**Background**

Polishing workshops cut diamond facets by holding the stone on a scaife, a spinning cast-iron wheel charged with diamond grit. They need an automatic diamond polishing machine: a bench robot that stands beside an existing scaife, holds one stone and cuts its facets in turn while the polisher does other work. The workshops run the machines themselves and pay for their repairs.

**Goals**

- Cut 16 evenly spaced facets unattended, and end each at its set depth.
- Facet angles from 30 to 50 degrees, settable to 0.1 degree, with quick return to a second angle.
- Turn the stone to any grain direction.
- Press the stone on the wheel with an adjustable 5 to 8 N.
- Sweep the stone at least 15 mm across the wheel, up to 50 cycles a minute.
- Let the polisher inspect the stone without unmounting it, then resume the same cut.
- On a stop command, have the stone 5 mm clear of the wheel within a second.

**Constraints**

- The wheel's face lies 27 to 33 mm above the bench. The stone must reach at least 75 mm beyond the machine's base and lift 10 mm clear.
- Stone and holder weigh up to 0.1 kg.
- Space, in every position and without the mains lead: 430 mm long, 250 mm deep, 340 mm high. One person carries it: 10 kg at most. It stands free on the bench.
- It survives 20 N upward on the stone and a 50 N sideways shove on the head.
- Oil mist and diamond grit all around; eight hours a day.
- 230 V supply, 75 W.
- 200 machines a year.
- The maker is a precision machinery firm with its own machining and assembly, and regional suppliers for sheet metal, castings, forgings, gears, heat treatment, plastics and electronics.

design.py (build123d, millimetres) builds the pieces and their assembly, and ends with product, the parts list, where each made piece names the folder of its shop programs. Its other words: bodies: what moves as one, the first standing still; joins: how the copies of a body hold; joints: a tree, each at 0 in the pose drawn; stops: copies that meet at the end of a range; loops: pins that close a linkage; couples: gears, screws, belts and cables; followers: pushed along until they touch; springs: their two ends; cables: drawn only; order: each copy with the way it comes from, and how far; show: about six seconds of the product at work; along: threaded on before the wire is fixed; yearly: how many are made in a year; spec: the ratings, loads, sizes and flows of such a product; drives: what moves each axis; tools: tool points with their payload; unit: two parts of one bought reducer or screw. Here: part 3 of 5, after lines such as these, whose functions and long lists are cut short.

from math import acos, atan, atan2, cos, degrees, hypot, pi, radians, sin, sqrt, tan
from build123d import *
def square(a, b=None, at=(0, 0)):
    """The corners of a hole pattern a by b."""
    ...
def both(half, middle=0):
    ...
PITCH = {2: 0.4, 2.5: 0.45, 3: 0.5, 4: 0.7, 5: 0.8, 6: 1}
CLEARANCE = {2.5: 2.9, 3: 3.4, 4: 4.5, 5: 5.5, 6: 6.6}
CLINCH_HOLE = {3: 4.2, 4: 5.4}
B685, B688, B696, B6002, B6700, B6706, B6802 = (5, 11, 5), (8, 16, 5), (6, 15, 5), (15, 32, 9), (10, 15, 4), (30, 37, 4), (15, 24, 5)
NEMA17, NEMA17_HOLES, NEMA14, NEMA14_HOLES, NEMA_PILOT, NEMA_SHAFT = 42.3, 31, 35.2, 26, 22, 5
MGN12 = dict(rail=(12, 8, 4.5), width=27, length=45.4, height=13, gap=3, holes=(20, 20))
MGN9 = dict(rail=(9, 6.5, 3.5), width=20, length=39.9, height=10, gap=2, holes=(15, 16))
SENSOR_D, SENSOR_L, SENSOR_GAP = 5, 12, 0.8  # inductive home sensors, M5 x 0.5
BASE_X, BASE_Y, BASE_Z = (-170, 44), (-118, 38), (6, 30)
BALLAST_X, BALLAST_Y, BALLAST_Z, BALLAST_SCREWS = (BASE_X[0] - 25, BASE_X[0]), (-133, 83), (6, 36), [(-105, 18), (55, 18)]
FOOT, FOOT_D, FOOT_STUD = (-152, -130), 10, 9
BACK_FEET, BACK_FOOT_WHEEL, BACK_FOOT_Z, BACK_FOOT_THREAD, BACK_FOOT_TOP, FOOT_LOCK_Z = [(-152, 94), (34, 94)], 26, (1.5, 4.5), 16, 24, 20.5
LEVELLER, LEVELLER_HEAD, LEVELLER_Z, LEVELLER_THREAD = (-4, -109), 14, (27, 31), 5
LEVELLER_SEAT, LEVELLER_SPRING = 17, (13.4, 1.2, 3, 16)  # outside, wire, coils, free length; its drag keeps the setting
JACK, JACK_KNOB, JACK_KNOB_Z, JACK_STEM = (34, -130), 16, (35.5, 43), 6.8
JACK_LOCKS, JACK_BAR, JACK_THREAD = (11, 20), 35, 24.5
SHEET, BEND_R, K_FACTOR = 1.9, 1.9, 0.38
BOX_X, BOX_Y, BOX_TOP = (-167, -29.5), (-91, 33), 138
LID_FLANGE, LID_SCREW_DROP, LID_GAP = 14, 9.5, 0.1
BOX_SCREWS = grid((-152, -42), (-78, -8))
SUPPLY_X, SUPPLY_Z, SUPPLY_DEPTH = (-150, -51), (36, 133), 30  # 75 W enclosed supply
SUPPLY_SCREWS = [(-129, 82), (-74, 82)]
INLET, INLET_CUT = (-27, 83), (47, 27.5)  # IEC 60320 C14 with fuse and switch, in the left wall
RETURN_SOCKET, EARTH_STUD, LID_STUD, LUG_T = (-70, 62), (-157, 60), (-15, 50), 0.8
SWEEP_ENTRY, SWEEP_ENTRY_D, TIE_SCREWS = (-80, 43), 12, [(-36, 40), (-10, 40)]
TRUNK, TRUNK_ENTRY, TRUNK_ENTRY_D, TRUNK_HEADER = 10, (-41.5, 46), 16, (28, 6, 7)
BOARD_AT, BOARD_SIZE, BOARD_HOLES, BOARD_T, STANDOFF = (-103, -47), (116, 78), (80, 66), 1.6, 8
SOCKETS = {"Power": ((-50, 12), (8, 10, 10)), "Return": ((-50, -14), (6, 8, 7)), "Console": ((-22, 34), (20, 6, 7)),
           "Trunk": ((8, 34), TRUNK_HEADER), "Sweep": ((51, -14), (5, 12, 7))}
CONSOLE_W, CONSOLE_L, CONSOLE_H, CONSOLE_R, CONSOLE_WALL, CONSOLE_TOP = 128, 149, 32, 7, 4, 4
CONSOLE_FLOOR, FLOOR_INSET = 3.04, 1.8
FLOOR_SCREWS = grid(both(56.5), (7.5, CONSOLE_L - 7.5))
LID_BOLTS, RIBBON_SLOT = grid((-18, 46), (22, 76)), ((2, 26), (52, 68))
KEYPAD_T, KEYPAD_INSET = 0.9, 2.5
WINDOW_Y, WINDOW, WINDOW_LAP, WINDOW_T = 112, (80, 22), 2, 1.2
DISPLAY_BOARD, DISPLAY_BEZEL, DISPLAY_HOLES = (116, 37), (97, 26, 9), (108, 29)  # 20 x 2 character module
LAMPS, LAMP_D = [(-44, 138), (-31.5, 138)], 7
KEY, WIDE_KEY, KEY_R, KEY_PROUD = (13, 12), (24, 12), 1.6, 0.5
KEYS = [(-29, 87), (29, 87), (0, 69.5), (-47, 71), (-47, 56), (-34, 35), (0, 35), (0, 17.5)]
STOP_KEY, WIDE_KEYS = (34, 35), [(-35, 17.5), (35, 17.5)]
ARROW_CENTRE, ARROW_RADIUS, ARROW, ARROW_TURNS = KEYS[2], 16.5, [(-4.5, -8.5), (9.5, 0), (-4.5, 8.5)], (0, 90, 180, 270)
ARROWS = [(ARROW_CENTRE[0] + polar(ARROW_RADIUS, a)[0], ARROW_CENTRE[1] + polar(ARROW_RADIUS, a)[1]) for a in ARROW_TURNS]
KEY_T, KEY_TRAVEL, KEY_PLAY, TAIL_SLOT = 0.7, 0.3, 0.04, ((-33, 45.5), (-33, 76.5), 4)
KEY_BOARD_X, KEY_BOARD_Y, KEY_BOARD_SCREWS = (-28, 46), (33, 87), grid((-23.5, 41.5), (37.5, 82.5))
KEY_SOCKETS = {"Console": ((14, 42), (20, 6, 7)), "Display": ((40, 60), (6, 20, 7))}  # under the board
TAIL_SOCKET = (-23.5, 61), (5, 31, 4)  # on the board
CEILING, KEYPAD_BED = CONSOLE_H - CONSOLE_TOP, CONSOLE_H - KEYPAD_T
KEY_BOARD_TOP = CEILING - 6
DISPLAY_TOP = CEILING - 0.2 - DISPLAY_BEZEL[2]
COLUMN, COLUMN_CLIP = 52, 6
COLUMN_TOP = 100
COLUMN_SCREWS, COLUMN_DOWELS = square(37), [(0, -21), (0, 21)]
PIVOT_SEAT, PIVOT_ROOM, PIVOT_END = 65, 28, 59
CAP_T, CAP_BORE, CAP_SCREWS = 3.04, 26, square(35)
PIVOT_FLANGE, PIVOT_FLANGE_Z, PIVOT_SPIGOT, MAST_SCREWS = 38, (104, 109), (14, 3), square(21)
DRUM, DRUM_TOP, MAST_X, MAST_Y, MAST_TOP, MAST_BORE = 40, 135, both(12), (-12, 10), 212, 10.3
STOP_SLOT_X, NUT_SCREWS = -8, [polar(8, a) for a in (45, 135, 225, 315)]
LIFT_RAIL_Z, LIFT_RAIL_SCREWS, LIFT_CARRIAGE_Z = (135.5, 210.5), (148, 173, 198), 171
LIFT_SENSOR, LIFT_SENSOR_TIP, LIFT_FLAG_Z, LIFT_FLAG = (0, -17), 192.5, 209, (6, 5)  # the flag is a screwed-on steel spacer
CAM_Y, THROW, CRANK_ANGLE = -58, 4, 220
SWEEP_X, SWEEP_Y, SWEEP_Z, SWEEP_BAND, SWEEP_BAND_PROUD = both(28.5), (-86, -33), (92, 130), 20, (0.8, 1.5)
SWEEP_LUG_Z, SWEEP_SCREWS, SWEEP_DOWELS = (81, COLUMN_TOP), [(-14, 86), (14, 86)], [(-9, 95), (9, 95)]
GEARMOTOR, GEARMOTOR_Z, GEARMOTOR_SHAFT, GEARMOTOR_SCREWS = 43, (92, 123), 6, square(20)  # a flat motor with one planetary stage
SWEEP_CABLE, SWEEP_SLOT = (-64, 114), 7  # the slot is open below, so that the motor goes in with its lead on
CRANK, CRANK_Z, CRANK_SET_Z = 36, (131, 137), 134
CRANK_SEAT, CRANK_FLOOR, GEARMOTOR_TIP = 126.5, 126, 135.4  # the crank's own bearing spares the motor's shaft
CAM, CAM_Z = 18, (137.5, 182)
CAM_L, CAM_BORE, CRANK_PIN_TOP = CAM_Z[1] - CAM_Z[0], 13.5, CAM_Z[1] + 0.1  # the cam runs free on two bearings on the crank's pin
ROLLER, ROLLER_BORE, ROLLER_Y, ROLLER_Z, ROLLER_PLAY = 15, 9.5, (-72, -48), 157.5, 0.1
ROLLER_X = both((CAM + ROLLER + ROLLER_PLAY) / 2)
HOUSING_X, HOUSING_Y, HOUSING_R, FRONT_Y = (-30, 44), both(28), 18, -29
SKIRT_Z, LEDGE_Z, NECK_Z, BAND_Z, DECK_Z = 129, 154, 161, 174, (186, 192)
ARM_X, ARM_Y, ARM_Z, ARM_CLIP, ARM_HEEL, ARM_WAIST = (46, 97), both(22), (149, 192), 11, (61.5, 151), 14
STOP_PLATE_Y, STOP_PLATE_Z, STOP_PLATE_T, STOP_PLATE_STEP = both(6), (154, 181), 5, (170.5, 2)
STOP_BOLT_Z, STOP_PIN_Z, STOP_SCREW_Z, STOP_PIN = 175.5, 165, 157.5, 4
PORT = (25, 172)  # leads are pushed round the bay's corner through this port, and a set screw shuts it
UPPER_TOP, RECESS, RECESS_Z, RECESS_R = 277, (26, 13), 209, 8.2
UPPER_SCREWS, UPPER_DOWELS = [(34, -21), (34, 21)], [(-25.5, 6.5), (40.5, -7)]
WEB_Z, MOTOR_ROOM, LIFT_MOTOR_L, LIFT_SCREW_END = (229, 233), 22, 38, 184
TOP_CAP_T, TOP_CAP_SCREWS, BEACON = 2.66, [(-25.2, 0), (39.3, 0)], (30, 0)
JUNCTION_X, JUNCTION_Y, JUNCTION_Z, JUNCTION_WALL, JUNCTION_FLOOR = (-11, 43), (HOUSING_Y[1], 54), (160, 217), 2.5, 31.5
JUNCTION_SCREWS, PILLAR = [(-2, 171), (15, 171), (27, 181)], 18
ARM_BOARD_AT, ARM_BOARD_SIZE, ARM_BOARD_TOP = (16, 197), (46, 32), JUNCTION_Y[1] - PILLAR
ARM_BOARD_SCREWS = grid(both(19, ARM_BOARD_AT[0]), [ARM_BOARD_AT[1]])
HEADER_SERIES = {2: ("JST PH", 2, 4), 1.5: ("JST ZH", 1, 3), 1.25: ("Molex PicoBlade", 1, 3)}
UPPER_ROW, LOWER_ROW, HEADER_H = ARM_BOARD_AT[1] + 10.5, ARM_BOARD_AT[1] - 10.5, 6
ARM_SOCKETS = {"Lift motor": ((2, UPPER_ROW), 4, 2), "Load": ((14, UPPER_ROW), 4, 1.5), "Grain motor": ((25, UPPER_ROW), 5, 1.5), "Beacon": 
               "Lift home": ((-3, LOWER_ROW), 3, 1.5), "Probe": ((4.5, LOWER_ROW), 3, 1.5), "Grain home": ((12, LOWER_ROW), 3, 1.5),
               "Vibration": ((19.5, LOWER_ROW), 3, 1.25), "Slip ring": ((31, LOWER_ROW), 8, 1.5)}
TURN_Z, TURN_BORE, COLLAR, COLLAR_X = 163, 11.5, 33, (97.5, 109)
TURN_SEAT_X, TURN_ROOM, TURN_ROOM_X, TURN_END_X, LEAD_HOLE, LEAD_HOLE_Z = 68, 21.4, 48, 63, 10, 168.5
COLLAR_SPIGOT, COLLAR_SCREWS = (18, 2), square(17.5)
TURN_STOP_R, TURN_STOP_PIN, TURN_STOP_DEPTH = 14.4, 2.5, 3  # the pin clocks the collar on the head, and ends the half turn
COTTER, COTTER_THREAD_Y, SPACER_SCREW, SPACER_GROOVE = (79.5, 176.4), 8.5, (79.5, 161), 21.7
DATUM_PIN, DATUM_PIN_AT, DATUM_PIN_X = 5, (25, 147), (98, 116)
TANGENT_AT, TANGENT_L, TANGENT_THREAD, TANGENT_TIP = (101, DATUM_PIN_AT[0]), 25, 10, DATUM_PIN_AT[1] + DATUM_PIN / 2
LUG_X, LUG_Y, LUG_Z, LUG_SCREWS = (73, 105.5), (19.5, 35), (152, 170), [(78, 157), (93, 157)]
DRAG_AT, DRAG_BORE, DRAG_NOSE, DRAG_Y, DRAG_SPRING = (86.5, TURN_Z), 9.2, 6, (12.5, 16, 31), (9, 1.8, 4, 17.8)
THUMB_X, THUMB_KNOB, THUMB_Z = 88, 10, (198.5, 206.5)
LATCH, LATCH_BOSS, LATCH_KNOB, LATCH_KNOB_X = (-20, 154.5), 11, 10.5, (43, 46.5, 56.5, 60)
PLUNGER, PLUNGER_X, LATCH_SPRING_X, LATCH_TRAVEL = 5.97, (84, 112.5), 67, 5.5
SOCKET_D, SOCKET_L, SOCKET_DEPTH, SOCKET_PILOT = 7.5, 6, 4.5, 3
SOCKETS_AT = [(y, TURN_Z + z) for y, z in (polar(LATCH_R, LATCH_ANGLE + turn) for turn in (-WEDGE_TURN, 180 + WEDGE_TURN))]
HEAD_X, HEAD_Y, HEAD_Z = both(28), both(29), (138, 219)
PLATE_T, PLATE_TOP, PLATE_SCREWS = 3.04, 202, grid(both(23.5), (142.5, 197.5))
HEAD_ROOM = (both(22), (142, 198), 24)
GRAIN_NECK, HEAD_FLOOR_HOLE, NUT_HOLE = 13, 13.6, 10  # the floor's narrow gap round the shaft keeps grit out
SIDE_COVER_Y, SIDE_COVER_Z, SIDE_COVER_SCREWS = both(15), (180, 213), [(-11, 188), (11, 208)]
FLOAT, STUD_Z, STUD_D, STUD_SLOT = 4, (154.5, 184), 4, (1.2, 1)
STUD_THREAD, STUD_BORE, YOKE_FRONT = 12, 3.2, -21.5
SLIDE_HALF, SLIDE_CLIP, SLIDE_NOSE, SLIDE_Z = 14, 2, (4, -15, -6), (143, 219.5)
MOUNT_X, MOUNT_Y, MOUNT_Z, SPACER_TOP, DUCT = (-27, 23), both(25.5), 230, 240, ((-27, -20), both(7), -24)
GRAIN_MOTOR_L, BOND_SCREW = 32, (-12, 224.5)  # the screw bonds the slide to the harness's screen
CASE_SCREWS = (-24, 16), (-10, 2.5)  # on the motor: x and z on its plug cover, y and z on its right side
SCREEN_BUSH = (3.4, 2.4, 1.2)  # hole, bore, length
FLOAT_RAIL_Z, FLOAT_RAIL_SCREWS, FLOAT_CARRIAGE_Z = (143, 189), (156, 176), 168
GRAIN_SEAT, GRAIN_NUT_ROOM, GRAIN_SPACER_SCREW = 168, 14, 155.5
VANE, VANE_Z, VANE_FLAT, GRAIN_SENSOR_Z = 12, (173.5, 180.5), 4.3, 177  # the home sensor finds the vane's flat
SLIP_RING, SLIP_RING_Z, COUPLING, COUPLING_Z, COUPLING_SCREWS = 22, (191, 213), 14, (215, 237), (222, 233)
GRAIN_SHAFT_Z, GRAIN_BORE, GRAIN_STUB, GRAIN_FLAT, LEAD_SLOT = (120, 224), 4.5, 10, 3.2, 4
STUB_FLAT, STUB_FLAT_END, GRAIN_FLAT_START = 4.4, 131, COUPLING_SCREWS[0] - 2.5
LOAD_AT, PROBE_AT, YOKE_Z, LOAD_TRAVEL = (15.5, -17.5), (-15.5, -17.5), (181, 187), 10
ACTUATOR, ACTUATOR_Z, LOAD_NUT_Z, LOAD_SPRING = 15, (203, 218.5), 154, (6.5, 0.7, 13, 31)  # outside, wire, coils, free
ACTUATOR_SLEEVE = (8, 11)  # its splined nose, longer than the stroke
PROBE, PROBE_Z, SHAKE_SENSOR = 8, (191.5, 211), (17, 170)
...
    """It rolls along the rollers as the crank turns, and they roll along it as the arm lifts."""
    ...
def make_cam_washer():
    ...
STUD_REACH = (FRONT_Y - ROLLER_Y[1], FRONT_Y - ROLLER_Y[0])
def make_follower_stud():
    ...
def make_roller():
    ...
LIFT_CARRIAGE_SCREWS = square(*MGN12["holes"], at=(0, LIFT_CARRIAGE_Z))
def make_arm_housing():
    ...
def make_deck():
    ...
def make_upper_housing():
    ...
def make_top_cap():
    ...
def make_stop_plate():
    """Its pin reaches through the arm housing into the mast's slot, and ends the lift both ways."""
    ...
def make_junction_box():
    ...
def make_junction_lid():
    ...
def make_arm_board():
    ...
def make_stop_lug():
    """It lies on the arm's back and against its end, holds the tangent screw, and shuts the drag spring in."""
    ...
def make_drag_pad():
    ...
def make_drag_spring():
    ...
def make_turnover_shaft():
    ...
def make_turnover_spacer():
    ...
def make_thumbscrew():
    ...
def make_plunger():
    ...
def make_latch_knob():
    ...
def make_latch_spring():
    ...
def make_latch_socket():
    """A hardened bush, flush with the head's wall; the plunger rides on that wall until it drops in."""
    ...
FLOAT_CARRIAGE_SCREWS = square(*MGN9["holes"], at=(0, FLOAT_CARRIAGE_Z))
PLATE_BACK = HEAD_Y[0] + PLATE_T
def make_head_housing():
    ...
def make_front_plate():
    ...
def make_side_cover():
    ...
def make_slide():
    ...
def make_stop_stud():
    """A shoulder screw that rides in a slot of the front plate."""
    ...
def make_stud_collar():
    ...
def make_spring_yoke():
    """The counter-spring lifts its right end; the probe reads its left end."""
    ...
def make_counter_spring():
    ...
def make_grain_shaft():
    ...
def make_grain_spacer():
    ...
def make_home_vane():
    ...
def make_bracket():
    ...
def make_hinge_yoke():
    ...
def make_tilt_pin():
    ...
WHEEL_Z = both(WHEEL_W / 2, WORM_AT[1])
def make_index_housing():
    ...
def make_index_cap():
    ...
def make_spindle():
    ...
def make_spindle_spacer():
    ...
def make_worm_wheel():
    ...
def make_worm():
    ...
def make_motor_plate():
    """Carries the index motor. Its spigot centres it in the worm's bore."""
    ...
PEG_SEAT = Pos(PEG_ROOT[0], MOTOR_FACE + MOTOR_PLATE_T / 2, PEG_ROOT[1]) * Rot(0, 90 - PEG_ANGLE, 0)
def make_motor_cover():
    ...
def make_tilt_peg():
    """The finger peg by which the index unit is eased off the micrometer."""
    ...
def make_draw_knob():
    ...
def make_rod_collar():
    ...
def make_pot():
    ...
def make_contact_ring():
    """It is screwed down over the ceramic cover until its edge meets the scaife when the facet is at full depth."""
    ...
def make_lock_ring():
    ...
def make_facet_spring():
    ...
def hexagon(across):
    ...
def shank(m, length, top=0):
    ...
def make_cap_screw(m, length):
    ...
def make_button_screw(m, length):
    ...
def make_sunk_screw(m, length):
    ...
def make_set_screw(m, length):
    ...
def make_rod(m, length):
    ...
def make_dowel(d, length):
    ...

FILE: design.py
def make_nut(m, across, height, collar=0):
    with BuildPart() as part:
        pad("Z", (0, height), hexagon(across) - discs(m))
        if collar:
            turned((m / 2, height), (2.6, height), (2.2, height + collar), (m / 2, height + collar))
    return part.part


def make_clinch_nut(m, body, height):
    with BuildPart() as part:
        turned((m / 2, -0.9), (CLINCH_HOLE[m] / 2, -0.9), (CLINCH_HOLE[m] / 2, 0), (body / 2, 0), (body / 2, height), (m / 2, height))
    return part.part


def make_earth_stud():
    with BuildPart() as part:
        turned((0, 0), (2, 0), (2, 11.5), (1.55, 12), (0, 12))
    return part.part


def make_e_clip():
    with BuildPart() as part:
        pad("Z", (0, 0.7), discs(9) - discs(4) - outline((0, 0), (5, -2.2), (5, 2.2)))
    return part.part


def make_inner_ring(bearing):
    return tube(bearing[0] / 2, inner_ring(bearing) / 2, bearing[2])


def make_outer_ring(bearing):
    with BuildPart() as part:
        turned(*bush(inner_ring(bearing) + (0.6 if bearing[0] > 10 else 0.4), bearing[1], bearing[2]))
    return part.part


def make_locknut(bearing, outside, height):
    """A slotted shaft nut; its nose bears on the inner ring."""
    r, nose = outside / 2, shoulder(bearing)
    with BuildPart() as part:
        turned((bearing[0] / 2, 0), (nose, 0), (nose, 0.6), (r, 0.9), (r, height), (bearing[0] / 2, height))
        for angle in range(0, 360, 90):
            pocket("Z", (0, height), Rot(0, 0, angle) * rect((r - 1, r + 1), both(1.2)))
    return part.part


def make_block(size):
    """A connector housing with a keying slot."""
    with BuildPart() as part:
        pad("Z", (0, size[2]), rect(both(size[0] / 2), both(size[1] / 2)))
        pocket("Z", (size[2] - 3, size[2]), rect(both(0.8), (size[1] / 2 - 0.6, size[1] / 2)))
    return part.part


def make_header(ways, pitch):
    """A keyed header with its plug."""
    return make_block(((ways - 1) * pitch + HEADER_SERIES[pitch][2], pitch + 2, HEADER_H))


def make_tie_mount():
    with BuildPart() as part:
        pad("Z", (0, 7), rect(both(4), both(4), 1))
        pocket("Y", both(4), rect(both(2), (5, 6)))
        hole(on("-Z", 0, (0, 0)), 3, 4)
    return part.part


def make_pillar():
    with BuildPart() as part:
        pad("Z", (0, PILLAR), hexagon(5.5))
        turned(*shank(3, 6), (0, 0))
        hole(on("+Z", PILLAR, (0, 0)), 3, 7)
    return part.part


def make_seal():
    with BuildPart() as part:
        Torus((SPINDLE_NOSE + SEAL_CORD) / 2, SEAL_CORD / 2)
    return part.part


def make_brush():
    """Its tip is z = 0."""
    head = INDEX_Y[1] - shoulder(B688)
    with BuildPart() as part:
        turned((0, 0), (1.25, 0), (1.25, 2.5), (SENSOR_D / 2, 2.5), (SENSOR_D / 2, head), (3.5, head), (3.5, head + 1), (0, head + 1))
    return part.part


def make_stepper(frame, holes, length, caps, plug):
    """A hybrid stepper; its mounting face is z = 0 and its shaft points to -z. plug: x, y and z spans."""
    half = both(frame / 2)
    with BuildPart() as part:
        pad("Z", (0, caps[0]), clipped(half, half, 4))
        pad("Z", (caps[0], length - caps[1]), clipped(both(frame / 2 - 0.4), both(frame / 2 - 0.4), 5.5))
        pad("Z", (length - caps[1], length), clipped(half, half, 4))
        pad("Z", (-2, 0), discs(NEMA_PILOT))
        pad("Z", plug[2], rect(*plug[:2]))
        hole(on("-Z", -2, (0, 0)), 8.1, length - 2)
        hole(on("-Z", 0, *square(holes)), 3, 4.8)
    return part.part


def make_grain_motor():
    with BuildPart() as part:
        add(make_stepper(NEMA17, NEMA17_HOLES, GRAIN_MOTOR_L, (5, 9), GRAIN_PLUG))
        hole(CASE_SEATS, 2.5, 4.5)
    return part.part


def make_rotor(length, reach, d=NEMA_SHAFT, flat=0):
    with BuildPart() as part:
        turned((0, -reach), (d / 2 - 0.3, -reach), (d / 2, 0.3 - reach), (d / 2, -1.5), *[(4, -1.5)] * (d < 8), (4, length - 4.05), (0, length - 4.05))
        if flat:
            pocket("Z", (-reach, flat - reach), rect((d / 2 - 0.5, d), both(d)))
    return part.part


def make_lift_nut():
    with BuildPart() as part:
        turned((4.03, -10), (5.1, -10), (5.1, 0), (11, 0), (11, 3.5), (4.03, 3.5))
        hole(on("+Z", 3.5, *NUT_SCREWS), CLEARANCE[3], 3.5)
    return part.part


def make_gearmotor():
    length = GEARMOTOR_Z[1] - GEARMOTOR_Z[0]
    with BuildPart() as part:
        turned((0, -length), (GEARMOTOR / 2, -length), (GEARMOTOR / 2, 0), (6, 0), (6, 3), (3.03, 3), (3.03, -12), (0, -12))
        pad("X", (GEARMOTOR / 2 - 3, SWEEP_X[1] + 0.8), discs(SWEEP_SLOT - 0.4, (SWEEP_CABLE[0] - CAM_Y, SWEEP_CABLE[1] - GEARMOTOR_Z[1])))  # the lead's sleeve
        hole(on("+Z", 0, *GEARMOTOR_SCREWS), 3, 5)
    return part.part


def make_gearmotor_shaft():
    with BuildPart() as part:
        turned(*bush(0, GEARMOTOR_SHAFT, GEARMOTOR_TIP - GEARMOTOR_Z[1] + 11.95, 0.3, -11.95))
        pocket("Z", (4, 13), rect((-4, 0.5 - GEARMOTOR_SHAFT / 2), both(4)))
    return part.part


def make_rail(guide, span, screws):
    """Its foot is y = 0."""
    width, height, sunk = guide["rail"]
    with BuildPart() as part:
        pad("Z", span, rect(both(width / 2), (0, height)) - discs(2, *[(x, height - 2) for x in both(width / 2)]))
        sink(on("+Y", height, *[(0, z) for z in screws]), (6, 0), (6, sunk), (3.5, sunk), (3.5, height))
    return part.part


def make_carriage(guide):
    width, height, _ = guide["rail"]
    with BuildPart() as part:
        section = rect(both(guide["width"] / 2), (guide["gap"], guide["height"])) - rect(both(width / 2 + 0.03), (0, height + 0.03))
        pad("Z", both(guide["length"] / 2), section + (discs(1.94, *[(x, height - 2) for x in both(width / 2)]) - rect(both(width / 2 - 0.9), (0, height))))
        hole(on("+Y", guide["height"], *square(*guide["holes"])), 3, 3.6)
    return part.part


def make_sensor(d, length):
    """A threaded inductive sensor; it senses at z = 0."""
    with BuildPart() as part:
        turned(*bush(0, d, length, 0.3, -length))
    return part.part


def make_shake_sensor():
    with BuildPart() as part:
        turned(*shank(3, 4), (4.4, 0), (4.4, 7), (0, 7))
    return part.part


def make_actuator():
    length, r, nose = ACTUATOR_Z[1] - ACTUATOR_Z[0], ACTUATOR_SLEEVE[0] / 2, -ACTUATOR_SLEEVE[1]
    with BuildPart() as part:
        turned((1.53, nose), (r, nose), (r, 0), (ACTUATOR / 2, 0), (ACTUATOR / 2, length), (0, length), (0, length - 0.8), (1.53, length - 0.8))
    return part.part


def make_actuator_rod():
    return make_rod(3, ACTUATOR_Z[1] - 0.8 - LOAD_TRAVEL - LOAD_NUT_Z + 5)


def make_slip_ring_stator():
    return tube(6.03, SLIP_RING / 2, SLIP_RING_Z[1] - SLIP_RING_Z[0])


def make_slip_ring_rotor():
    return tube(3.5, 6, SLIP_RING_Z[1] - SLIP_RING_Z[0] + 1)


def make_coupling():
    r, length = COUPLING / 2, COUPLING_Z[1] - COUPLING_Z[0]
    with BuildPart() as part:
        turned((3.5, 0), (r, 0), (r, 9.5), (r - 0.5, 9.5), (r - 0.5, 12.5), (r, 12.5), (r, length), (2.51, length), (2.51, 10), (3.5, 10))
        hole(on("+Y", r, *[(0, z - COUPLING_Z[0]) for z in COUPLING_SCREWS]), 3, r - 1)
    return part.part


def make_micrometer_sleeve():
    with BuildPart() as part:
        turned((2.53, -10), (MIC_STEM / 2, -10), (MIC_STEM / 2, 4), (4.3, 4), (4.3, 25), (MIC_SPINDLE / 2, 25), (MIC_SPINDLE / 2, 10), (2.53, 10))
        for z in range(5, 25):
            pocket("Z", both(0.1, z), rect((0, 2.5), (-5, -3.6)) - discs(8.3))
    return part.part


def make_micrometer_thimble(tip, start, end, cap):
    """Spindle and thimble; cap is the length of the wider knurled end."""
    r, wide = 5.6, 6.1
    with BuildPart() as part:
        turned((0, tip), (MIC_SPINDLE / 2, tip), (MIC_SPINDLE / 2, end - 1), (4.35, end - 1), (4.35, start), (r - 0.7, start), (r, start + 2),
               *[(r, end - cap), (wide, end - cap + 0.5)] * bool(cap), (wide if cap else r, end - 0.6), (r - 0.5, end), (0, end))
        with BuildSketch(Plane.XY.offset(start)), PolarLocations(r, MIC_TICKS):
            Rectangle(1, 0.2)
        extrude(amount=1.8, mode=Mode.SUBTRACT)
    return part.part


def make_spring_post(length):
    head, neck, (low, top) = POST_HEAD / 2, POST_NECK / 2, both(1, length)
    with BuildPart() as part:
        turned(*shank(3, 4.5), (head, 0), (head, low), (neck, low), (neck, top), (head, top), (head, top + 1.2), (0, top + 1.2))
    return part.part


def make_ceramic_cover():
    with BuildPart() as part:
        bore = POT_NOSE / 2 + 0.025
        turned((bore, COVER_TIP[1]), (COVER_TIP[0] / 2, COVER_TIP[1]), (COVER / 2, POT_SHOULDER - 0.5), (COVER / 2, POT_SHOULDER), (bore, POT_SHOULDER))
    return part.part


def make_supply():
    with BuildPart() as part:
        pad("Y", (-SUPPLY_DEPTH, 0), rect(SUPPLY_X, SUPPLY_Z))
        pocket("Y", (-SUPPLY_DEPTH, -16), rect((SUPPLY_X[0], SUPPLY_X[0] + 14), (SUPPLY_Z[0] + 30, SUPPLY_Z[1] - 15)))  # terminal strip
        hole(on("+Y", 0, *SUPPLY_SCREWS), 3, 5)
    return part.part


def make_inlet():
    across, up = both(INLET_CUT[0] / 2 - 0.1), both(INLET_CUT[1] / 2 - 0.1)
    with BuildPart() as part:
        pad("Z", (-20, 0), rect(across, up, 1))
        pad("Z", (0, 2), rect(both(25), both(15.5), 2))
        for x in across:
            pad("Z", (-SHEET - 2, -SHEET), rect(both(0.6, x), both(4)))  # snap catches
        pocket("Z", (-14, 2), clipped((-22, -2), both(12), 3))
        pad("Z", (2, 4), rect((10, 20), both(8)))
    return part.part

def make_return_socket():
    with BuildPart() as part:
        turned((0, -16), (2, -16), (2, -10), (4, -10), (4, -SHEET - 2), (5.5, -SHEET - 2), (5.5, -SHEET), (4.05, -SHEET), (4.05, 0), (5.5, 0), (5.5, 2),
               (2, 2), (2, -8), (0, -8))
    return part.part


def make_grommet(panel_hole, bore):
    r = panel_hole / 2
    with BuildPart() as part:
        turned((bore / 2, -SHEET - 1.2), (r + 1.2, -SHEET - 1.2), (r + 1.2, -SHEET), (r, -SHEET), (r, 0), (r + 1.2, 0), (r + 1.2, 1.2), (bore / 2, 1.2))
    return part.part


def make_lead_bush(seat_d, bore, length):
    r = seat_d / 2 + 0.02
    with BuildPart() as part:
        turned((bore / 2, -length), (r, -length), (r, 0), (r + 0.7, 0), (r + 0.7, 0.8), (bore / 2, 0.8))
    return part.part


def make_display():
    with BuildPart() as part:
        pad("Z", (-BOARD_T, 0), rect(both(DISPLAY_BOARD[0] / 2), both(DISPLAY_BOARD[1] / 2)) - discs(3.2, *square(*DISPLAY_HOLES)))
        pad("Z", (0, DISPLAY_BEZEL[2]), rect(both(DISPLAY_BEZEL[0] / 2), both(DISPLAY_BEZEL[1] / 2)))
        pad("Z", (-8, -BOARD_T), rect((4, 46), (-10, 9)))  # serial interface
    return part.part


def make_lamp(d, height, dome=0):
    with BuildPart() as part:
        turned((0, -9), (3, -9), (3, 0), (d / 2, 0), (d / 2, height, dome), (0, height))
    return part.part


# ================================================================ assembly
def each(frame, places, piece):
    return [frame * place * piece for place in places]


def heights(*levels):
    return [Pos(0, 0, z) for z in levels]


HERE, FLIP = Location(), Rot(180, 0, 0)
BOARD = Pos(*BOARD_AT, BASE_Z[1] + STANDOFF)
BOARD_TOP = BOARD * Pos(0, 0, BOARD_T)
KEY_BOARD = CONSOLE * Pos(0, 0, KEY_BOARD_TOP - BOARD_T)
KEY_FOOT = CONSOLE_H + KEY_PROUD - KEY_T
KEY_LEVEL = CONSOLE * Pos(0, 0, KEY_FOOT)
CAM_AXIS = CRANK_AT * Pos(THROW, 0)
CAM_BEARINGS = heights(CAM_Z[0], CAM_Z[1] - B6700[2])
ROLLERS = [ARM * place for place in on("-Y", FRONT_Y, *[(x, ROLLER_Z) for x in ROLLER_X])]
ROLLER_BEARINGS = [roller * Pos(0, 0, z) for roller in ROLLERS for z in (STUD_REACH[0], STUD_REACH[1] - B685[2])]
PIVOT_BEARINGS = heights(PIVOT_SEAT, COLUMN_TOP - B6002[2])
TURN_BEARINGS = heights(TURN_SEAT_X, ARM_X[1] - B6802[2])
GRAIN_BEARINGS = heights(SLIDE_Z[0], GRAIN_SEAT - B688[2])
LATCH_AXIS = ARM * Pos(0, *LATCH) * Rot(0, 90, 0)
WORM = INDEX * Pos(WORM_AT[0], WORM_START, WORM_AT[1]) * Rot(-90, 0, 0)
DARK, SILVER = HEAD * micrometer_place(DARK_MIC), HEAD * micrometer_place(SILVER_MIC)
SPRING_WAY = (SPRING_ENDS[1] - SPRING_ENDS[0]).normalized()
FACET_SPRING_AT = Plane(SPRING_ENDS[0] + SPRING_WAY * POST_HEAD / 2, z_dir=SPRING_WAY).location
LOAD_ROD_TOP = ACTUATOR_Z[1] - 0.8 - LOAD_TRAVEL
GRAIN_PLUG = ((-27, -NEMA17 / 2 + 1), both(8), (6, 26))
LIFT_PLUG = ((NEMA17 / 2 - 1, 27), both(6), (6, 15))
INDEX_PLUG = (both(4.5, WIRE_HOLE[0]), (NEMA14 / 2 - 1, 22), (8, 17))
CASE_SEATS = on("-Y", GRAIN_PLUG[1][0], CASE_SCREWS[0]) + on("+X", NEMA17 / 2, CASE_SCREWS[1])
TRUNK_BUSHES = on("+Y", BOX_Y[1], TRUNK_ENTRY) + [ARM * place for place in on("+Y", JUNCTION_Y[1] + SHEET, ARM_BOARD_AT)]
DRAW_ROD, DRAW_ROD_TOP = 76, SPINDLE_Z[1] + 8
EARTH_STUDS = [*on("-Y", BOX_Y[1], EARTH_STUD), CONSOLE * on("-Z", 0, LID_STUD)[0]]
EARTH_LUGS = [EARTH_STUDS[k] * Pos(0, 0, SHEET + under) for k, under in ((0, 0), (0, LUG_T + 3.2), (1, 0))]
INDEX_JOINER_AT = HEAD * Plane((BRACKET_X[0], 0, INDEX_JOINER_Z), (0, -1, 0), (-1, 0, 0)).location
INLET_AT, RETURN_AT = on("-X", BOX_X[0], INLET, RETURN_SOCKET)
GROOVE_FLOOR = sqrt((SPACER_GROOVE / 2) ** 2 - (TURN_Z - SPACER_SCREW[1] - 0.95) ** 2)


def unit_header(name):
    place, ways, pitch = ARM_SOCKETS[name]
    return on("+Y", ARM_BOARD_TOP, place)[0] * make_header(ways, pitch)


if __name__ == "__main__":
    key, clinch_3, sunk_3x8 = make_key(key_outline(KEY)), make_clinch_nut(3, 6.3, 1.5), make_sunk_screw(3, 8)
    button_3x6, home_sensor, nut_688 = make_button_screw(3, 6), make_sensor(SENSOR_D, SENSOR_L), make_locknut(B688, 13, 4)
    mic_sleeve, e_clip = make_micrometer_sleeve(), make_e_clip()
    assembly = Compound(children=[
        HERE * make_base(),  # Base-1
        Pos(*FOOT) * make_foot(),  # Foot-1
        *each(HERE, on("+Z", 0, *BACK_FEET), make_back_foot()),  # Back foot
        *[place * Pos(0, 0, 6 + JACK_STEM / 2 - FOOT_LOCK_DEPTH) * make_set_screw(4, 6) for place in FOOT_LOCKS],  # Foot lock screw
        Pos(*LEVELLER, LEVELLER_SEAT) * make_leveller_spring(),  # Leveller spring-1
        Pos(*LEVELLER) * make_levelling_foot(),  # Levelling foot-1
        Pos(*JACK) * make_jack_screw(),  # Jack screw-1
        *each(HERE, on("-Y", JACK[1] - JACK_STEM / 2 - 6, *[(JACK[0], z) for z in JACK_LOCKS]), make_set_screw(6, 6)),  # Jack lock screw
        HERE * make_ballast(),  # Ballast-1
        *each(HERE, on("-X", BALLAST_X[0] + 10, *BALLAST_SCREWS), make_cap_screw(6, 25)),  # Ballast screw
        HERE * make_box(),  # Box-1
        *each(HERE, on("+Z", BASE_Z[1] + SHEET, *BOX_SCREWS), make_button_screw(4, 8)),  # Box screw
        *each(HERE, on("+Z", BASE_Z[1], *BOARD_SCREWS), tube(1.5, 2.1, STANDOFF)),  # Standoff
        *each(HERE, on("+X", BOX_X[0] + SHEET, *LID_SIDE_POINTS) + on("-Y", BOX_Y[1] - SHEET, *LID_BACK_POINTS), clinch_3),  # Box nut
        *each(HERE, EARTH_STUDS, make_earth_stud()),  # Earth stud
        *each(HERE, EARTH_LUGS, tube(2.15, 4, LUG_T)),  # Earth lug
        *[lug * Pos(0, 0, LUG_T) * make_nut(4, 7, 3.2) for lug in EARTH_LUGS],  # Earth nut
        Pos(0, BOX_Y[1] - SHEET) * make_supply(),  # Power supply-1
        *each(HERE, on("+Y", BOX_Y[1], *SUPPLY_SCREWS), make_button_screw(3, 5)),  # Supply screw
        INLET_AT * make_inlet(),  # Mains inlet-1
        RETURN_AT * make_return_socket(),  # Scaife socket-1
        *each(HERE, on("+X", BOX_X[1], SWEEP_ENTRY), make_grommet(SWEEP_ENTRY_D, 5)),  # Strain relief
        *each(HERE, TRUNK_BUSHES, make_grommet(TRUNK_ENTRY_D, TRUNK)),  # Trunk bush
        *each(HERE, on("-X", BOX_X[1] - SHEET, *TIE_SCREWS), make_tie_mount()),  # Tie mount
        *each(HERE, on("+X", BOX_X[1], *TIE_SCREWS), make_button_screw(3, 5)),  # Tie mount screw
        BOARD * make_control_board(),  # Control board-1
        *each(BOARD_TOP, on("+Z", 0, *square(*BOARD_HOLES)), button_3x6),  # Board screw
        BOARD_TOP * Pos(SOCKETS["Power"][0]) * make_block(SOCKETS["Power"][1]),  # Power terminal-1
        BOARD_TOP * Pos(SOCKETS["Return"][0]) * make_block(SOCKETS["Return"][1]),  # Return header-1
        BOARD_TOP * Pos(SOCKETS["Console"][0]) * make_block(SOCKETS["Console"][1]),  # Console header-1
        *each(HERE, [BOARD_TOP * Pos(SOCKETS["Trunk"][0]), ARM * on("+Y", ARM_BOARD_TOP, ARM_BOARD_AT)[0]], make_block(TRUNK_HEADER)),  # Trunk header
        BOARD_TOP * Pos(SOCKETS["Sweep"][0]) * make_block(SOCKETS["Sweep"][1]),  # Sweep header-1
        CONSOLE * make_lid(),  # Lid-1
        *each(HERE, on("-X", BOX_X[0] - LID_GAP - SHEET, *LID_SIDE_POINTS) + on("+Y", BOX_Y[1] + LID_GAP + SHEET, *LID_BACK_POINTS), make_button_screw(3, 8)),  # Lid screw
        CONSOLE * make_console_shell(),  # Console shell-1
        CONSOLE * make_console_floor(),  # Console floor-1
        *each(CONSOLE, on("+Z", CONSOLE_FLOOR, *LID_BOLTS), make_clinch_nut(4, 7.9, 2)),  # Floor nut
        *each(CONSOLE, on("-Z", 0, *FLOOR_SCREWS), make_sunk_screw(3, 10)),  # Floor screw
        *each(CONSOLE, on("-Z", -SHEET, *LID_BOLTS), make_button_screw(4, 8)),  # Console screw
        CONSOLE * Pos(0, 0, KEYPAD_BED) * make_keypad(),  # Keypad-1
        CONSOLE * Pos(0, WINDOW_Y, KEYPAD_BED - WINDOW_T) * make_window(),  # Window-1
        CONSOLE * Pos(0, WINDOW_Y, DISPLAY_TOP) * make_display(),  # Display-1
        *each(CONSOLE, on("-Z", DISPLAY_TOP - BOARD_T, *DISPLAY_SCREWS), button_3x6),  # Display screw
        *each(CONSOLE, on("+Z", KEYPAD_BED, *LAMPS), make_lamp(LAMP_D, KEYPAD_T + 0.3)),  # Lamp
        *each(KEY_LEVEL, on("+Z", 0, *KEYS), key),  # Key
        KEY_LEVEL * Pos(STOP_KEY) * key,  # Stop key-1
        *each(KEY_LEVEL, on("+Z", 0, *WIDE_KEYS), make_key(key_outline(WIDE_KEY))),  # Wide key
        *each(KEY_LEVEL, [Pos(p) * Rot(0, 0, a) for p, a in zip(ARROWS, ARROW_TURNS)], make_key(arrow_outline())),  # Arrow key
        KEY_BOARD * make_key_board(),  # Key board-1
        *each(KEY_BOARD, on("+Z", BOARD_T, TAIL_SOCKET[0]), make_block(TAIL_SOCKET[1])),  # Tail header
        *each(KEY_BOARD, on("-Z", 0, KEY_SOCKETS["Console"][0]), make_block(KEY_SOCKETS["Console"][1])),  # Key header
        *each(KEY_BOARD, on("-Z", 0, KEY_SOCKETS["Display"][0]), make_block(KEY_SOCKETS["Display"][1])),  # Display header
        *each(KEY_BOARD, on("-Z", 0, *KEY_BOARD_SCREWS), button_3x6),  # Key board screw

        HERE * make_column(),  # Column-1
        *each(HERE, on("-Z", BASE_Z[0] + 9, *COLUMN_SCREWS), make_cap_screw(6, 25)),  # Column screw
        *each(HERE, on("+Z", BASE_Z[1] - 7.5, *COLUMN_DOWELS), make_dowel(4, 14)),  # Column dowel
        *each(HERE, PIVOT_BEARINGS, make_outer_ring(B6002)),  # Pivot outer ring
        *each(ARM, PIVOT_BEARINGS, make_inner_ring(B6002)),  # Pivot inner ring
        Pos(0, 0, PIVOT_SEAT + B6002[2]) * make_pivot_spacer(),  # Pivot spacer-1
        Pos(0, 0, COLUMN_TOP) * make_bearing_cap(),  # Bearing cap-1
        *each(HERE, on("+Z", COLUMN_TOP + CAP_T, *CAP_SCREWS), sunk_3x8),  # Bearing cap screw
        ARM * make_pivot_shaft(),  # Pivot shaft-1
        ARM * Pos(0, 0, PIVOT_SEAT) * FLIP * make_locknut(B6002, 25, 5),  # Pivot locknut-1
        ARM * make_mast(),  # Mast-1
        *each(ARM, on("-Z", PIVOT_FLANGE_Z[0], *MAST_SCREWS), make_sunk_screw(3, 12)),  # Mast screw
        ARM * Pos(0, MAST_Y[1]) * make_rail(MGN12, LIFT_RAIL_Z, LIFT_RAIL_SCREWS),  # Lift rail-1
        *each(ARM, on("+Y", MAST_Y[1] + MGN12["rail"][1] - MGN12["rail"][2], *[(0, z) for z in LIFT_RAIL_SCREWS]), make_cap_screw(3, 8)),  # Lift rail screw
        ARM * Pos(0, 0, MAST_TOP) * make_lift_nut(),  # Lift nut-1
        *each(ARM, on("+Z", MAST_TOP + 3.5, *NUT_SCREWS), make_cap_screw(3, 8)),  # Lift nut screw
        *each(ARM, on("-Y", MAST_Y[0], (0, LIFT_FLAG_Z)), tube(1.6, LIFT_FLAG[0] / 2, LIFT_FLAG[1])),  # Home flag
        *each(ARM, on("-Y", MAST_Y[0] - LIFT_FLAG[1], (0, LIFT_FLAG_Z)), make_cap_screw(3, 10)),  # Home flag screw

        HERE * make_sweep_block(),  # Sweep block-1
        *each(HERE, on("-Y", SWEEP_Y[1], *SWEEP_SCREWS), make_cap_screw(4, 16)),  # Sweep block screw
        *each(HERE, on("-Y", 6.5 - COLUMN / 2, *SWEEP_DOWELS), make_dowel(3, 12)),  # Sweep dowel
        Pos(0, CAM_Y, GEARMOTOR_Z[1]) * make_gearmotor(),  # Sweep motor-1
        CRANK_AT * Pos(0, 0, GEARMOTOR_Z[1]) * make_gearmotor_shaft(),  # Sweep motor shaft-1
        *each(Pos(0, CAM_Y), on("+Z", CRANK_FLOOR, *GEARMOTOR_SCREWS), make_sunk_screw(3, 6)),  # Sweep motor screw
        Pos(0, CAM_Y, CRANK_SEAT) * make_outer_ring(B6706),  # Crank outer ring-1
        CRANK_AT * Pos(0, 0, CRANK_SEAT) * make_inner_ring(B6706),  # Crank inner ring-1
        CRANK_AT * make_crank(),  # Crank-1
        *each(CRANK_AT, on("-X", 0.5 - GEARMOTOR_SHAFT / 2 - 8, (0, CRANK_SET_Z)), make_set_screw(3, 8)),  # Crank set screw
        CAM_AXIS * Pos(0, 0, CAM_Z[0]) * make_cam(),  # Cam-1
        *each(CAM_AXIS, CAM_BEARINGS, make_outer_ring(B6700)),  # Cam outer ring
        *each(CAM_AXIS, CAM_BEARINGS, make_inner_ring(B6700)),  # Cam inner ring
        CAM_AXIS * Pos(0, 0, CRANK_PIN_TOP) * make_cam_washer(),  # Cam washer-1
        CAM_AXIS * Pos(0, 0, CRANK_PIN_TOP + 1) * make_cap_screw(5, 12),  # Cam screw-1
        *each(HERE, ROLLERS, make_follower_stud()),  # Follower stud
        *each(HERE, [roller * Pos(0, 0, STUD_REACH[0]) for roller in ROLLERS], make_roller()),  # Roller
        *each(HERE, ROLLER_BEARINGS, make_outer_ring(B685)),  # Roller outer ring
        *each(HERE, ROLLER_BEARINGS, make_inner_ring(B685)),  # Roller inner ring
        *each(HERE, [roller * Pos(0, 0, STUD_REACH[1] + 0.04) for roller in ROLLERS], e_clip),  # Roller clip

        ARM * make_arm_housing(),  # Arm housing-1
        ARM * Pos(0, MAST_Y[1], LIFT_CARRIAGE_Z) * make_carriage(MGN12),  # Lift carriage-1
        *each(ARM, on("+Y", HOUSING_Y[1], *LIFT_CARRIAGE_SCREWS), sunk_3x8),  # Lift carriage screw
        *each(ARM, on("-Y", FRONT_Y, PORT), make_set_screw(4, 5)),  # Port plug
        ARM * Pos(HOUSING_X[0], 0) * make_stop_plate(),  # Stop plate-1
        *each(ARM, on("+X", HOUSING_X[0] - STOP_PLATE_T, (0, STOP_PIN_Z)), make_dowel(STOP_PIN, 26)),  # Lift stop pin
        *each(ARM, on("-X", HOUSING_X[0] - STOP_PLATE_STEP[1], (0, STOP_BOLT_Z)), make_cap_screw(5, 10)),  # Stop plate bolt
        *each(ARM, on("-X", HOUSING_X[0] - STOP_PLATE_T, (0, STOP_SCREW_Z)), make_button_screw(3, 12)),  # Stop plate screw
        ARM * make_deck(),  # Deck-1
        *each(ARM, on("+Z", DECK_Z[0] - 4.7, *UPPER_DOWELS), make_dowel(3, 16)),  # Deck dowel
        ARM * Pos(*LIFT_SENSOR, LIFT_SENSOR_TIP) * home_sensor,  # Lift home sensor-1
        ARM * make_upper_housing(),  # Upper housing-1
        *each(ARM, on("+Z", RECESS_Z, *UPPER_SCREWS), make_cap_screw(4, 30)),  # Upper housing screw
        ARM * Pos(0, 0, WEB_Z[1]) * make_stepper(NEMA17, NEMA17_HOLES, LIFT_MOTOR_L, (8, 9), LIFT_PLUG),  # Lift motor-1
        ARM * Pos(0, 0, WEB_Z[1]) * make_rotor(LIFT_MOTOR_L, WEB_Z[1] - LIFT_SCREW_END, 8),  # Lift screw-1
        *each(ARM, on("-Z", WEB_Z[0], *square(NEMA17_HOLES)), make_cap_screw(3, 8)),  # Lift motor screw
        ARM * Pos(0, 0, UPPER_TOP - TOP_CAP_T) * make_top_cap(),  # Top cap-1
        *each(ARM, on("+Z", UPPER_TOP, *TOP_CAP_SCREWS), make_sunk_screw(2.5, 8)),  # Top cap screw
        ARM * Pos(*BEACON, UPPER_TOP) * make_lamp(8.5, 7, 4),  # Beacon-1
        ARM * make_junction_box(),  # Junction box-1
        *each(ARM, on("+Y", JUNCTION_FLOOR, *JUNCTION_SCREWS), sunk_3x8),  # Junction box screw
        *each(ARM, on("+Y", ARM_BOARD_TOP - BOARD_T, ARM_BOARD_AT), make_arm_board()),  # Arm board
        ARM * unit_header("Lift motor"),  # Lift motor header-1
        ARM * unit_header("Load"),  # Load header-1
        ARM * unit_header("Grain motor"),  # Grain motor header-1
        ARM * unit_header("Beacon"),  # Beacon header-1
        ARM * unit_header("Lift home"),  # Lift home header-1
        ARM * unit_header("Probe"),  # Probe header-1
        ARM * unit_header("Grain home"),  # Grain home header-1
        ARM * unit_header("Vibration"),  # Vibration header-1
        ARM * unit_header("Slip ring"),  # Slip ring header-1
        *each(ARM, on("+Y", ARM_BOARD_TOP, *ARM_BOARD_SCREWS), make_pillar()),  # Pillar
        ARM * Pos(0, JUNCTION_Y[1] + SHEET) * Rot(90, 0, 0) * make_junction_lid(),  # Junction lid-1
        *each(ARM, on("+Y", JUNCTION_Y[1] + SHEET, *ARM_BOARD_SCREWS), make_button_screw(3, 8)),  # Junction lid screw

        TURNOVER * make_turnover_shaft(),  # Turnover shaft-1
        *each(TURNOVER, TURN_BEARINGS, make_outer_ring(B6802)),  # Turnover outer ring
        *each(TURNOVER, TURN_BEARINGS, make_inner_ring(B6802)),  # Turnover inner ring
        TURNOVER * make_turnover_spacer(),  # Turnover spacer-1
        TURNOVER * Pos(0, 0, TURN_SEAT_X) * FLIP * make_locknut(B6802, 20.5, 4),  # Turnover locknut-1
        *each(TURNOVER, on("-Z", COLLAR_X[0] + 4.5, *COLLAR_SCREWS), make_cap_screw(3, 12)),  # Collar screw
        TURNOVER * Pos(0, -TURN_STOP_R, COLLAR_X[0] - TURN_STOP_DEPTH) * make_dowel(TURN_STOP_PIN, 20),  # Turnover stop pin-1
        *each(ARM, on("-Y", ARM_Y[0] + 6.5, COTTER), make_cap_screw(5, 35)),  # Cotter screw
        ARM * make_stop_lug(),  # Stop lug-1
        *each(ARM, on("+Y", LUG_Y[1], *LUG_SCREWS), make_cap_screw(4, 20)),  # Stop lug screw
        ARM * Pos(*TANGENT_AT, TANGENT_TIP + TANGENT_L) * make_set_screw(5, TANGENT_L),  # Tangent screw-1
        ARM * Pos(*TANGENT_AT, LUG_Z[1]) * make_nut(5, 8, 2.5),  # Tangent nut-1
        *each(ARM, on("+X", DATUM_PIN_X[0], DATUM_PIN_AT), make_dowel(DATUM_PIN, DATUM_PIN_X[1] - DATUM_PIN_X[0])),  # Datum pin
        *each(ARM, on("+Y", B6802[0] / 2, DRAG_AT), make_drag_pad()),  # Drag pad
        *each(ARM, on("+Y", DRAG_Y[1], DRAG_AT), make_drag_spring()),  # Drag spring
        *each(ARM, on("-Y", -GROOVE_FLOOR - 10, SPACER_SCREW), make_set_screw(2.5, 10)),  # Spacer set screw
        ARM * Pos(THUMB_X, 0) * make_thumbscrew(),  # Thumbscrew-1
        LATCH_AXIS * make_plunger(),  # Plunger-1
        LATCH_AXIS * make_latch_knob(),  # Latch knob-1
        LATCH_AXIS * Pos(0, 0, LATCH_SPRING_X) * make_latch_spring(),  # Latch spring-1
        *each(HEAD, on("-X", HEAD_X[0] + SOCKET_L, *SOCKETS_AT), make_latch_socket()),  # Latch socket

        HEAD * make_head_housing(),  # Head housing-1
        HEAD * Pos(0, PLATE_BACK) * Rot(90, 0, 0) * make_front_plate(),  # Front plate-1
        *each(HEAD, on("-Y", HEAD_Y[0], *PLATE_SCREWS), make_cap_screw(3, 8)),  # Front plate screw
        HEAD * Pos(HEAD_X[0] - PLATE_T, 0) * Plane.YZ.location * make_side_cover(),  # Side cover-1
        *each(HEAD, on("-X", HEAD_X[0] - PLATE_T, *SIDE_COVER_SCREWS), sunk_3x8),  # Side cover screw
        HEAD * Pos(*LOAD_AT, HEAD_Z[0]) * make_dowel(NUT_HOLE + 0.5, HEAD_ROOM[1][0] - HEAD_Z[0]),  # Floor plug-1
        *each(HEAD, on("-Y", HEAD_ROOM[2], SHAKE_SENSOR), make_shake_sensor()),  # Vibration sensor
        HEAD * Pos(0, SLIDE_HALF, FLOAT_CARRIAGE_Z) * make_carriage(MGN9),  # Slide carriage-1
        *each(HEAD, on("+Y", HEAD_Y[1], *FLOAT_CARRIAGE_SCREWS), sunk_3x8),  # Slide carriage screw
        HEAD * Pos(*LOAD_AT, ACTUATOR_Z[0]) * make_actuator(),  # Load actuator-1
        *each(HEAD, on("+X", LOAD_AT[0] + ACTUATOR / 2 + 4, (LOAD_AT[1], ACTUATOR_Z[0] + 8)), make_set_screw(3, 4)),  # Actuator set screw
        HEAD * Pos(*LOAD_AT, LOAD_ROD_TOP) * make_actuator_rod(),  # Load rod-1
        HEAD * Pos(*LOAD_AT, LOAD_NUT_Z) * FLIP * make_nut(3, 5.5, 2.4, 1.6),  # Spring nut-1
        HEAD * Pos(*LOAD_AT, LOAD_NUT_Z) * tube(1.6, 3.5, 0.5),  # Spring washer-1
        HEAD * Pos(*LOAD_AT, LOAD_NUT_Z + 0.5) * make_counter_spring(),  # Counter spring-1
        HEAD * Pos(*PROBE_AT, PROBE_Z[0]) * FLIP * make_sensor(PROBE, PROBE_Z[1] - PROBE_Z[0]),  # Probe-1

        HEAD * make_slide(),  # Slide-1
        HEAD * Pos(0, SLIDE_HALF) * make_rail(MGN9, FLOAT_RAIL_Z, FLOAT_RAIL_SCREWS),  # Slide rail-1
        *each(HEAD, on("+Y", SLIDE_HALF + MGN9["rail"][1] - MGN9["rail"][2], *[(0, z) for z in FLOAT_RAIL_SCREWS]), make_cap_screw(3, 8)),  # Slide rail screw
        HEAD * make_spring_yoke(),  # Spring yoke-1
        *each(HEAD, on("-Y", SLIDE_NOSE[1], (0, STUD_Z[0])), make_stud_collar()),  # Stud collar
        *each(HEAD, on("-Y", YOKE_FRONT, *[(0, z) for z in STUD_Z]), make_stop_stud()),  # Stop stud
        *each(HEAD, on("-X", MOUNT_X[0], BOND_SCREW), tube(1.6, 2.8, 0.5)),  # Screen lug
        *each(HEAD, on("-X", MOUNT_X[0], (0, BOND_SCREW[1])), make_lead_bush(*SCREEN_BUSH)),  # Screen bush
        *each(HEAD, on("-X", MOUNT_X[0] - 0.5, BOND_SCREW), make_cap_screw(3, 5)),  # Earthing screw
        HEAD * Pos(0, 0, SPACER_TOP) * make_grain_motor(),  # Grain motor-1
        *each(HEAD * Pos(0, 0, SPACER_TOP), CASE_SEATS, make_button_screw(2.5, 4)),  # Motor case screw
        HEAD * Pos(0, 0, SPACER_TOP) * Rot(0, 0, 90) * make_rotor(GRAIN_MOTOR_L, 14, flat=11),  # Grain rotor-1
        *each(HEAD, on("-Z", SLIDE_Z[1] + 4, *square(NEMA17_HOLES)), make_cap_screw(3, 20)),  # Grain motor screw
        HEAD * Pos(DUCT[2], 0, SPACER_TOP + 1) * make_block((5.4, 13, 5)),  # Grain motor plug-1
        *each(HEAD, GRAIN_BEARINGS, make_outer_ring(B688)),  # Grain outer ring
        *each(HEAD, GRAIN_BEARINGS, make_inner_ring(B688)),  # Grain inner ring
        HEAD * Pos(0, 0, SLIDE_Z[0] + B688[2]) * make_grain_spacer(),  # Grain spacer-1
        *each(HEAD, on("+X", B688[1] / 2 - 0.83 + 6, (0, GRAIN_SPACER_SCREW)), make_set_screw(3, 6)),  # Grain spacer screw
        HEAD * make_grain_shaft(),  # Grain shaft-1
        HEAD * Pos(0, 0, GRAIN_SEAT) * nut_688,  # Grain locknut-1
        HEAD * Pos(0, 0, SLIP_RING_Z[0]) * make_slip_ring_stator(),  # Slip ring stator-1

        HEAD * Pos(0, 0, SLIP_RING_Z[0]) * make_slip_ring_rotor(),  # Slip ring rotor-1
        *each(HEAD, on("+X", SLIP_RING / 2 + 3, (0, SLIP_RING_Z[0] + 8)), make_set_screw(3, 3)),  # Slip ring screw
        HEAD * Pos(0, 0, COUPLING_Z[0]) * make_coupling(),  # Coupling-1
        *each(HEAD, on("+Y", GRAIN_FLAT + 4, (0, COUPLING_SCREWS[0])) + on("+Y", NEMA_SHAFT / 2 - 0.5 + 4, (0, COUPLING_SCREWS[1])), make_set_screw(3, 4)),  # Coupling set screw
        HEAD * make_home_vane(),  # Home vane-1
        *each(HEAD, on("+Y", -VANE / 2 - SENSOR_GAP, (0, GRAIN_SENSOR_Z)), home_sensor),  # Grain home sensor

        HEAD * make_bracket(),  # Bracket-1
        *each(HEAD, on("+Y", STUB_FLAT + 8, *[(0, z) for z in BRACKET_SCREWS]), make_set_screw(3, 8)),  # Bracket set screw
        INDEX_JOINER_AT * make_block(INDEX_JOINER),  # Index connector-1
        DARK * mic_sleeve,  # Angle micrometer sleeve-1
        DARK * make_micrometer_thimble(MIC_TIP, 12.5, 33, 0),  # Angle micrometer thimble-1
        SILVER * mic_sleeve,  # Preset micrometer sleeve-1
        SILVER * make_micrometer_thimble(SILVER_TIP, 13, 34.5, 8),  # Preset micrometer thimble-1
        *each(HEAD, on("+Y", BRACKET_Y[1], BRACKET_POST), make_spring_post(SPRING_Y - BRACKET_Y[1])),  # Bracket spring post
        *each(INDEX, on("+Y", INDEX_Y[1], HOUSING_POST), make_spring_post(SPRING_Y - INDEX_Y[1])),  # Housing spring post
        FACET_SPRING_AT * make_facet_spring(),  # Facet spring-1
        INDEX * make_hinge_yoke(),  # Hinge yoke-1
        *each(INDEX, on("-Y", -CHEEK_Y[1], (0, 0)), make_tilt_pin()),  # Tilt pin
        *each(INDEX, on("+Y", CHEEK_Y[1] + 0.04, (0, 0)), e_clip),  # Tilt pin clip
        *each(INDEX, on("-Y", BRACKET_Y[0] - 6, FACET_LOCK), make_set_screw(4, 6)),  # Facet lock screw
        *each(INDEX, on("-Z", YOKE_FLOOR, *YOKE_SCREWS), make_sunk_screw(3, 12)),  # Yoke screw
        INDEX * make_index_housing(),  # Index housing-1
        INDEX * make_index_cap(),  # Index cap-1
        *each(INDEX, on("+Z", INDEX_CAP_TOP, *INDEX_CAP_SCREWS), make_sunk_screw(3, 10)),  # Index cap screw
        *each(SPINDLE, heights(*SPINDLE_SEATS), make_outer_ring(B688)),  # Spindle outer ring
        *each(SPINDLE, heights(*SPINDLE_SEATS), make_inner_ring(B688)),  # Spindle inner ring
        SPINDLE * Pos(0, 0, SPINDLE_SEATS[1] + B688[2]) * tube(6.7, 7.9, SHIM),  # Preload shim-1
        SPINDLE * make_spindle(),  # Spindle-1
        SPINDLE * make_worm_wheel(),  # Worm wheel-1
        *each(SPINDLE, on("+Y", SPINDLE_FLAT + 5, (0, WHEEL_SET_Z)), make_cap_screw(3, 5)),  # Wheel set screw
        SPINDLE * Pos(CLOCK_R, 0, SPINDLE_Z[0] - CLOCK_PROUD) * make_dowel(*CLOCK_PIN),  # Clock pin-1
        SPINDLE * Pos(0, 0, INDEX_Z[0] - NOSE_SPIGOT[1] + SEAL_GROOVE[1] / 2) * make_seal(),  # Nose seal-1
        *each(SPINDLE, on("+Y", shoulder(B688), (0, BRUSH_Z)), make_brush()),  # Brush
        SPINDLE * Pos(0, 0, WHEEL_Z[1]) * make_spindle_spacer(),  # Spindle spacer-1
        SPINDLE * Pos(0, 0, SPINDLE_SEATS[1] + B688[2]) * nut_688,  # Spindle locknut-1
        *each(SPINDLE, on("-Y", INDEX_FLAG_R + SENSOR_GAP, (0, WHEEL_SET_Z)), home_sensor),  # Index home sensor
        WORM * make_worm(),  # Worm-1
        *each(WORM, on("+X", NEMA_SHAFT / 2 - 0.5 + 3, (0, WORM_SET_Z)), make_set_screw(3, 3)),  # Worm set screw
        WORM * Pos(0, 0, WORM_SEATS[0]) * make_outer_ring(B6700),  # Worm front outer ring-1
        WORM * Pos(0, 0, WORM_SEATS[0]) * make_inner_ring(B6700),  # Worm front inner ring-1
        WORM * Pos(0, 0, WORM_SEATS[1]) * make_outer_ring(B696),  # Worm tail outer ring-1
        WORM * Pos(0, 0, WORM_SEATS[1]) * make_inner_ring(B696),  # Worm tail inner ring-1
        WORM * Pos(0, 0, WORM_SEATS[1] + B696[2]) * make_locknut(B696, 11, 2.5),  # Worm locknut-1
        *each(WORM, on("+X", WORM_BOSS / 2 + 0.2, (0, WORM_SET_Z)), make_set_screw(4, 3)),  # Worm plug
        INDEX_MOTOR * make_motor_plate(),  # Motor plate-1
        *each(INDEX_MOTOR, on("-Y", MOTOR_FACE, *MOTOR_PLATE_SCREWS), make_cap_screw(3, 10)),  # Motor plate screw
        *each(INDEX_MOTOR, on("-Y", MOTOR_FACE, (0, 0)), make_stepper(NEMA14, NEMA14_HOLES, INDEX_MOTOR_L, (7, 8), INDEX_PLUG)),  # Index motor
        *each(INDEX, on("-Y", MOTOR_FACE, WORM_AT), make_rotor(INDEX_MOTOR_L, 16, flat=12)),  # Index rotor
        *each(INDEX_MOTOR, on("+Y", INDEX_Y[0], *square(NEMA14_HOLES)), sunk_3x8),  # Index motor screw
        INDEX_MOTOR * Pos(0, MOTOR_FACE) * make_motor_cover(),  # Motor cover-1
        *each(INDEX_MOTOR, on("+Y", INDEX_Y[0], *MOTOR_COVER_SCREWS), make_sunk_screw(2.5, 10)),  # Motor cover screw
        *each(INDEX_MOTOR, on("+Y", INDEX_Y[0], WIRE_HOLE), make_lead_bush(5.5, 4.6, MOTOR_PLATE_T)),  # Lead bush
        INDEX_MOTOR * PEG_SEAT * make_tilt_peg(),  # Tilt peg-1
        SPINDLE * make_draw_knob(),  # Draw knob-1
        SPINDLE * Pos(0, 0, DRAW_ROD_TOP) * make_rod(3, DRAW_ROD),  # Draw rod-1
        SPINDLE * Pos(0, 0, SPINDLE_Z[0] + SPINDLE_SOCKET) * make_rod_collar(),  # Rod collar-1
        SPINDLE * make_pot(),  # Pot-1
        SPINDLE * make_contact_ring(),  # Contact ring-1
        SPINDLE * Pos(0, 0, RING_Z[1]) * make_lock_ring(),  # Lock ring-1
        SPINDLE * make_ceramic_cover(),  # Ceramic cover-1
    ])


# ================================================================ product
BLACK, STEEL, BRIGHT = "#161616 anodised", "blackened steel", "stainless steel"
AL, SHEET_AL, SS, SHAFT_STEEL = "aluminium 6061-T6", "aluminium 5052-H32", "stainless steel 303", "alloy steel 42CrMo4"
UP, DOWN, RIGHT, LEFT, BACK, FRONT = (0, 0, 1), (0, 0, -1), (1, 0, 0), (-1, 0, 0), (0, 1, 0), (0, -1, 0)


def made(name, material, finish, *threads, **more):
    entry = {"folder": name.lower().replace(" ", "_"), "material": material, "finish": finish, **more}
    return {name: {**entry, "threads": list(threads)} if threads else entry}


def bought(name, what, finish=None, grams=None, *threads, **more):
    entry = {"bought": what, "finish": finish, "grams": grams, "threads": list(threads), **more}
    return {name: {k: v for k, v in entry.items() if v}}


def standard(what, *names, finish=None):
    return {name: bought(name, what, finish)[name] for name in names}


def thread(male, d, start, end, pitch=None):
    start, end = (p if isinstance(p, (tuple, Vector)) else (0, 0, p) for p in (start, end))
    return {"male": male, "d": d, "pitch": pitch or PITCH[d], "from": list(start), "to": list(end)}


def holes(places, d, depth, pitch=None):
    return [thread(False, d, place.position, spot(place, 0, 0, -depth), pitch) for place in places]


def all_of(name, count, first=1):
    return [f"{name}-{k}" for k in range(first, first + count)]


def ones(*names):
    return [f"{name}-1" for name in names]


def put(copies, frame=None, side=UP, travel=20):
    step = {"put": [copies] if isinstance(copies, str) else copies}
    return step if frame is None else {**step, "from": list(way(frame, *side)), "travel": travel}


def group(name, *steps):
    return {"group": name, "steps": list(steps)}


def rings(name, k):
    return [f"{name} inner ring-{k}", f"{name} outer ring-{k}"]


def joint(name, kind, parent, frame, at, axis, span=None, **more):
    entry = {"name": name, "type": kind, "on": parent, "moves": name, "at": list(spot(frame, *at)), "axis": list(way(frame, *axis)), **more}
    return {**entry, "range": list(span)} if span else entry


LIFT_SET = "lead screw stepper motor NEMA 17, 38 mm, 1.2 A, with Tr8 x 2 screw and bronze nut"
GEARMOTOR_NAME = "flat brushless geared motor 43 x 31, planetary 8:1, 24 V 0.5 A, with driver, speed input and lead"
GRAIN_MOTOR, INDEX_STEPPER = "stepper motor NEMA 17, 32 mm, shaft 5 x 14, 1 A, 0.3 N m", "stepper motor NEMA 14, 28 mm, shaft 5 x 16, 0.6 A, 0.1 N m"
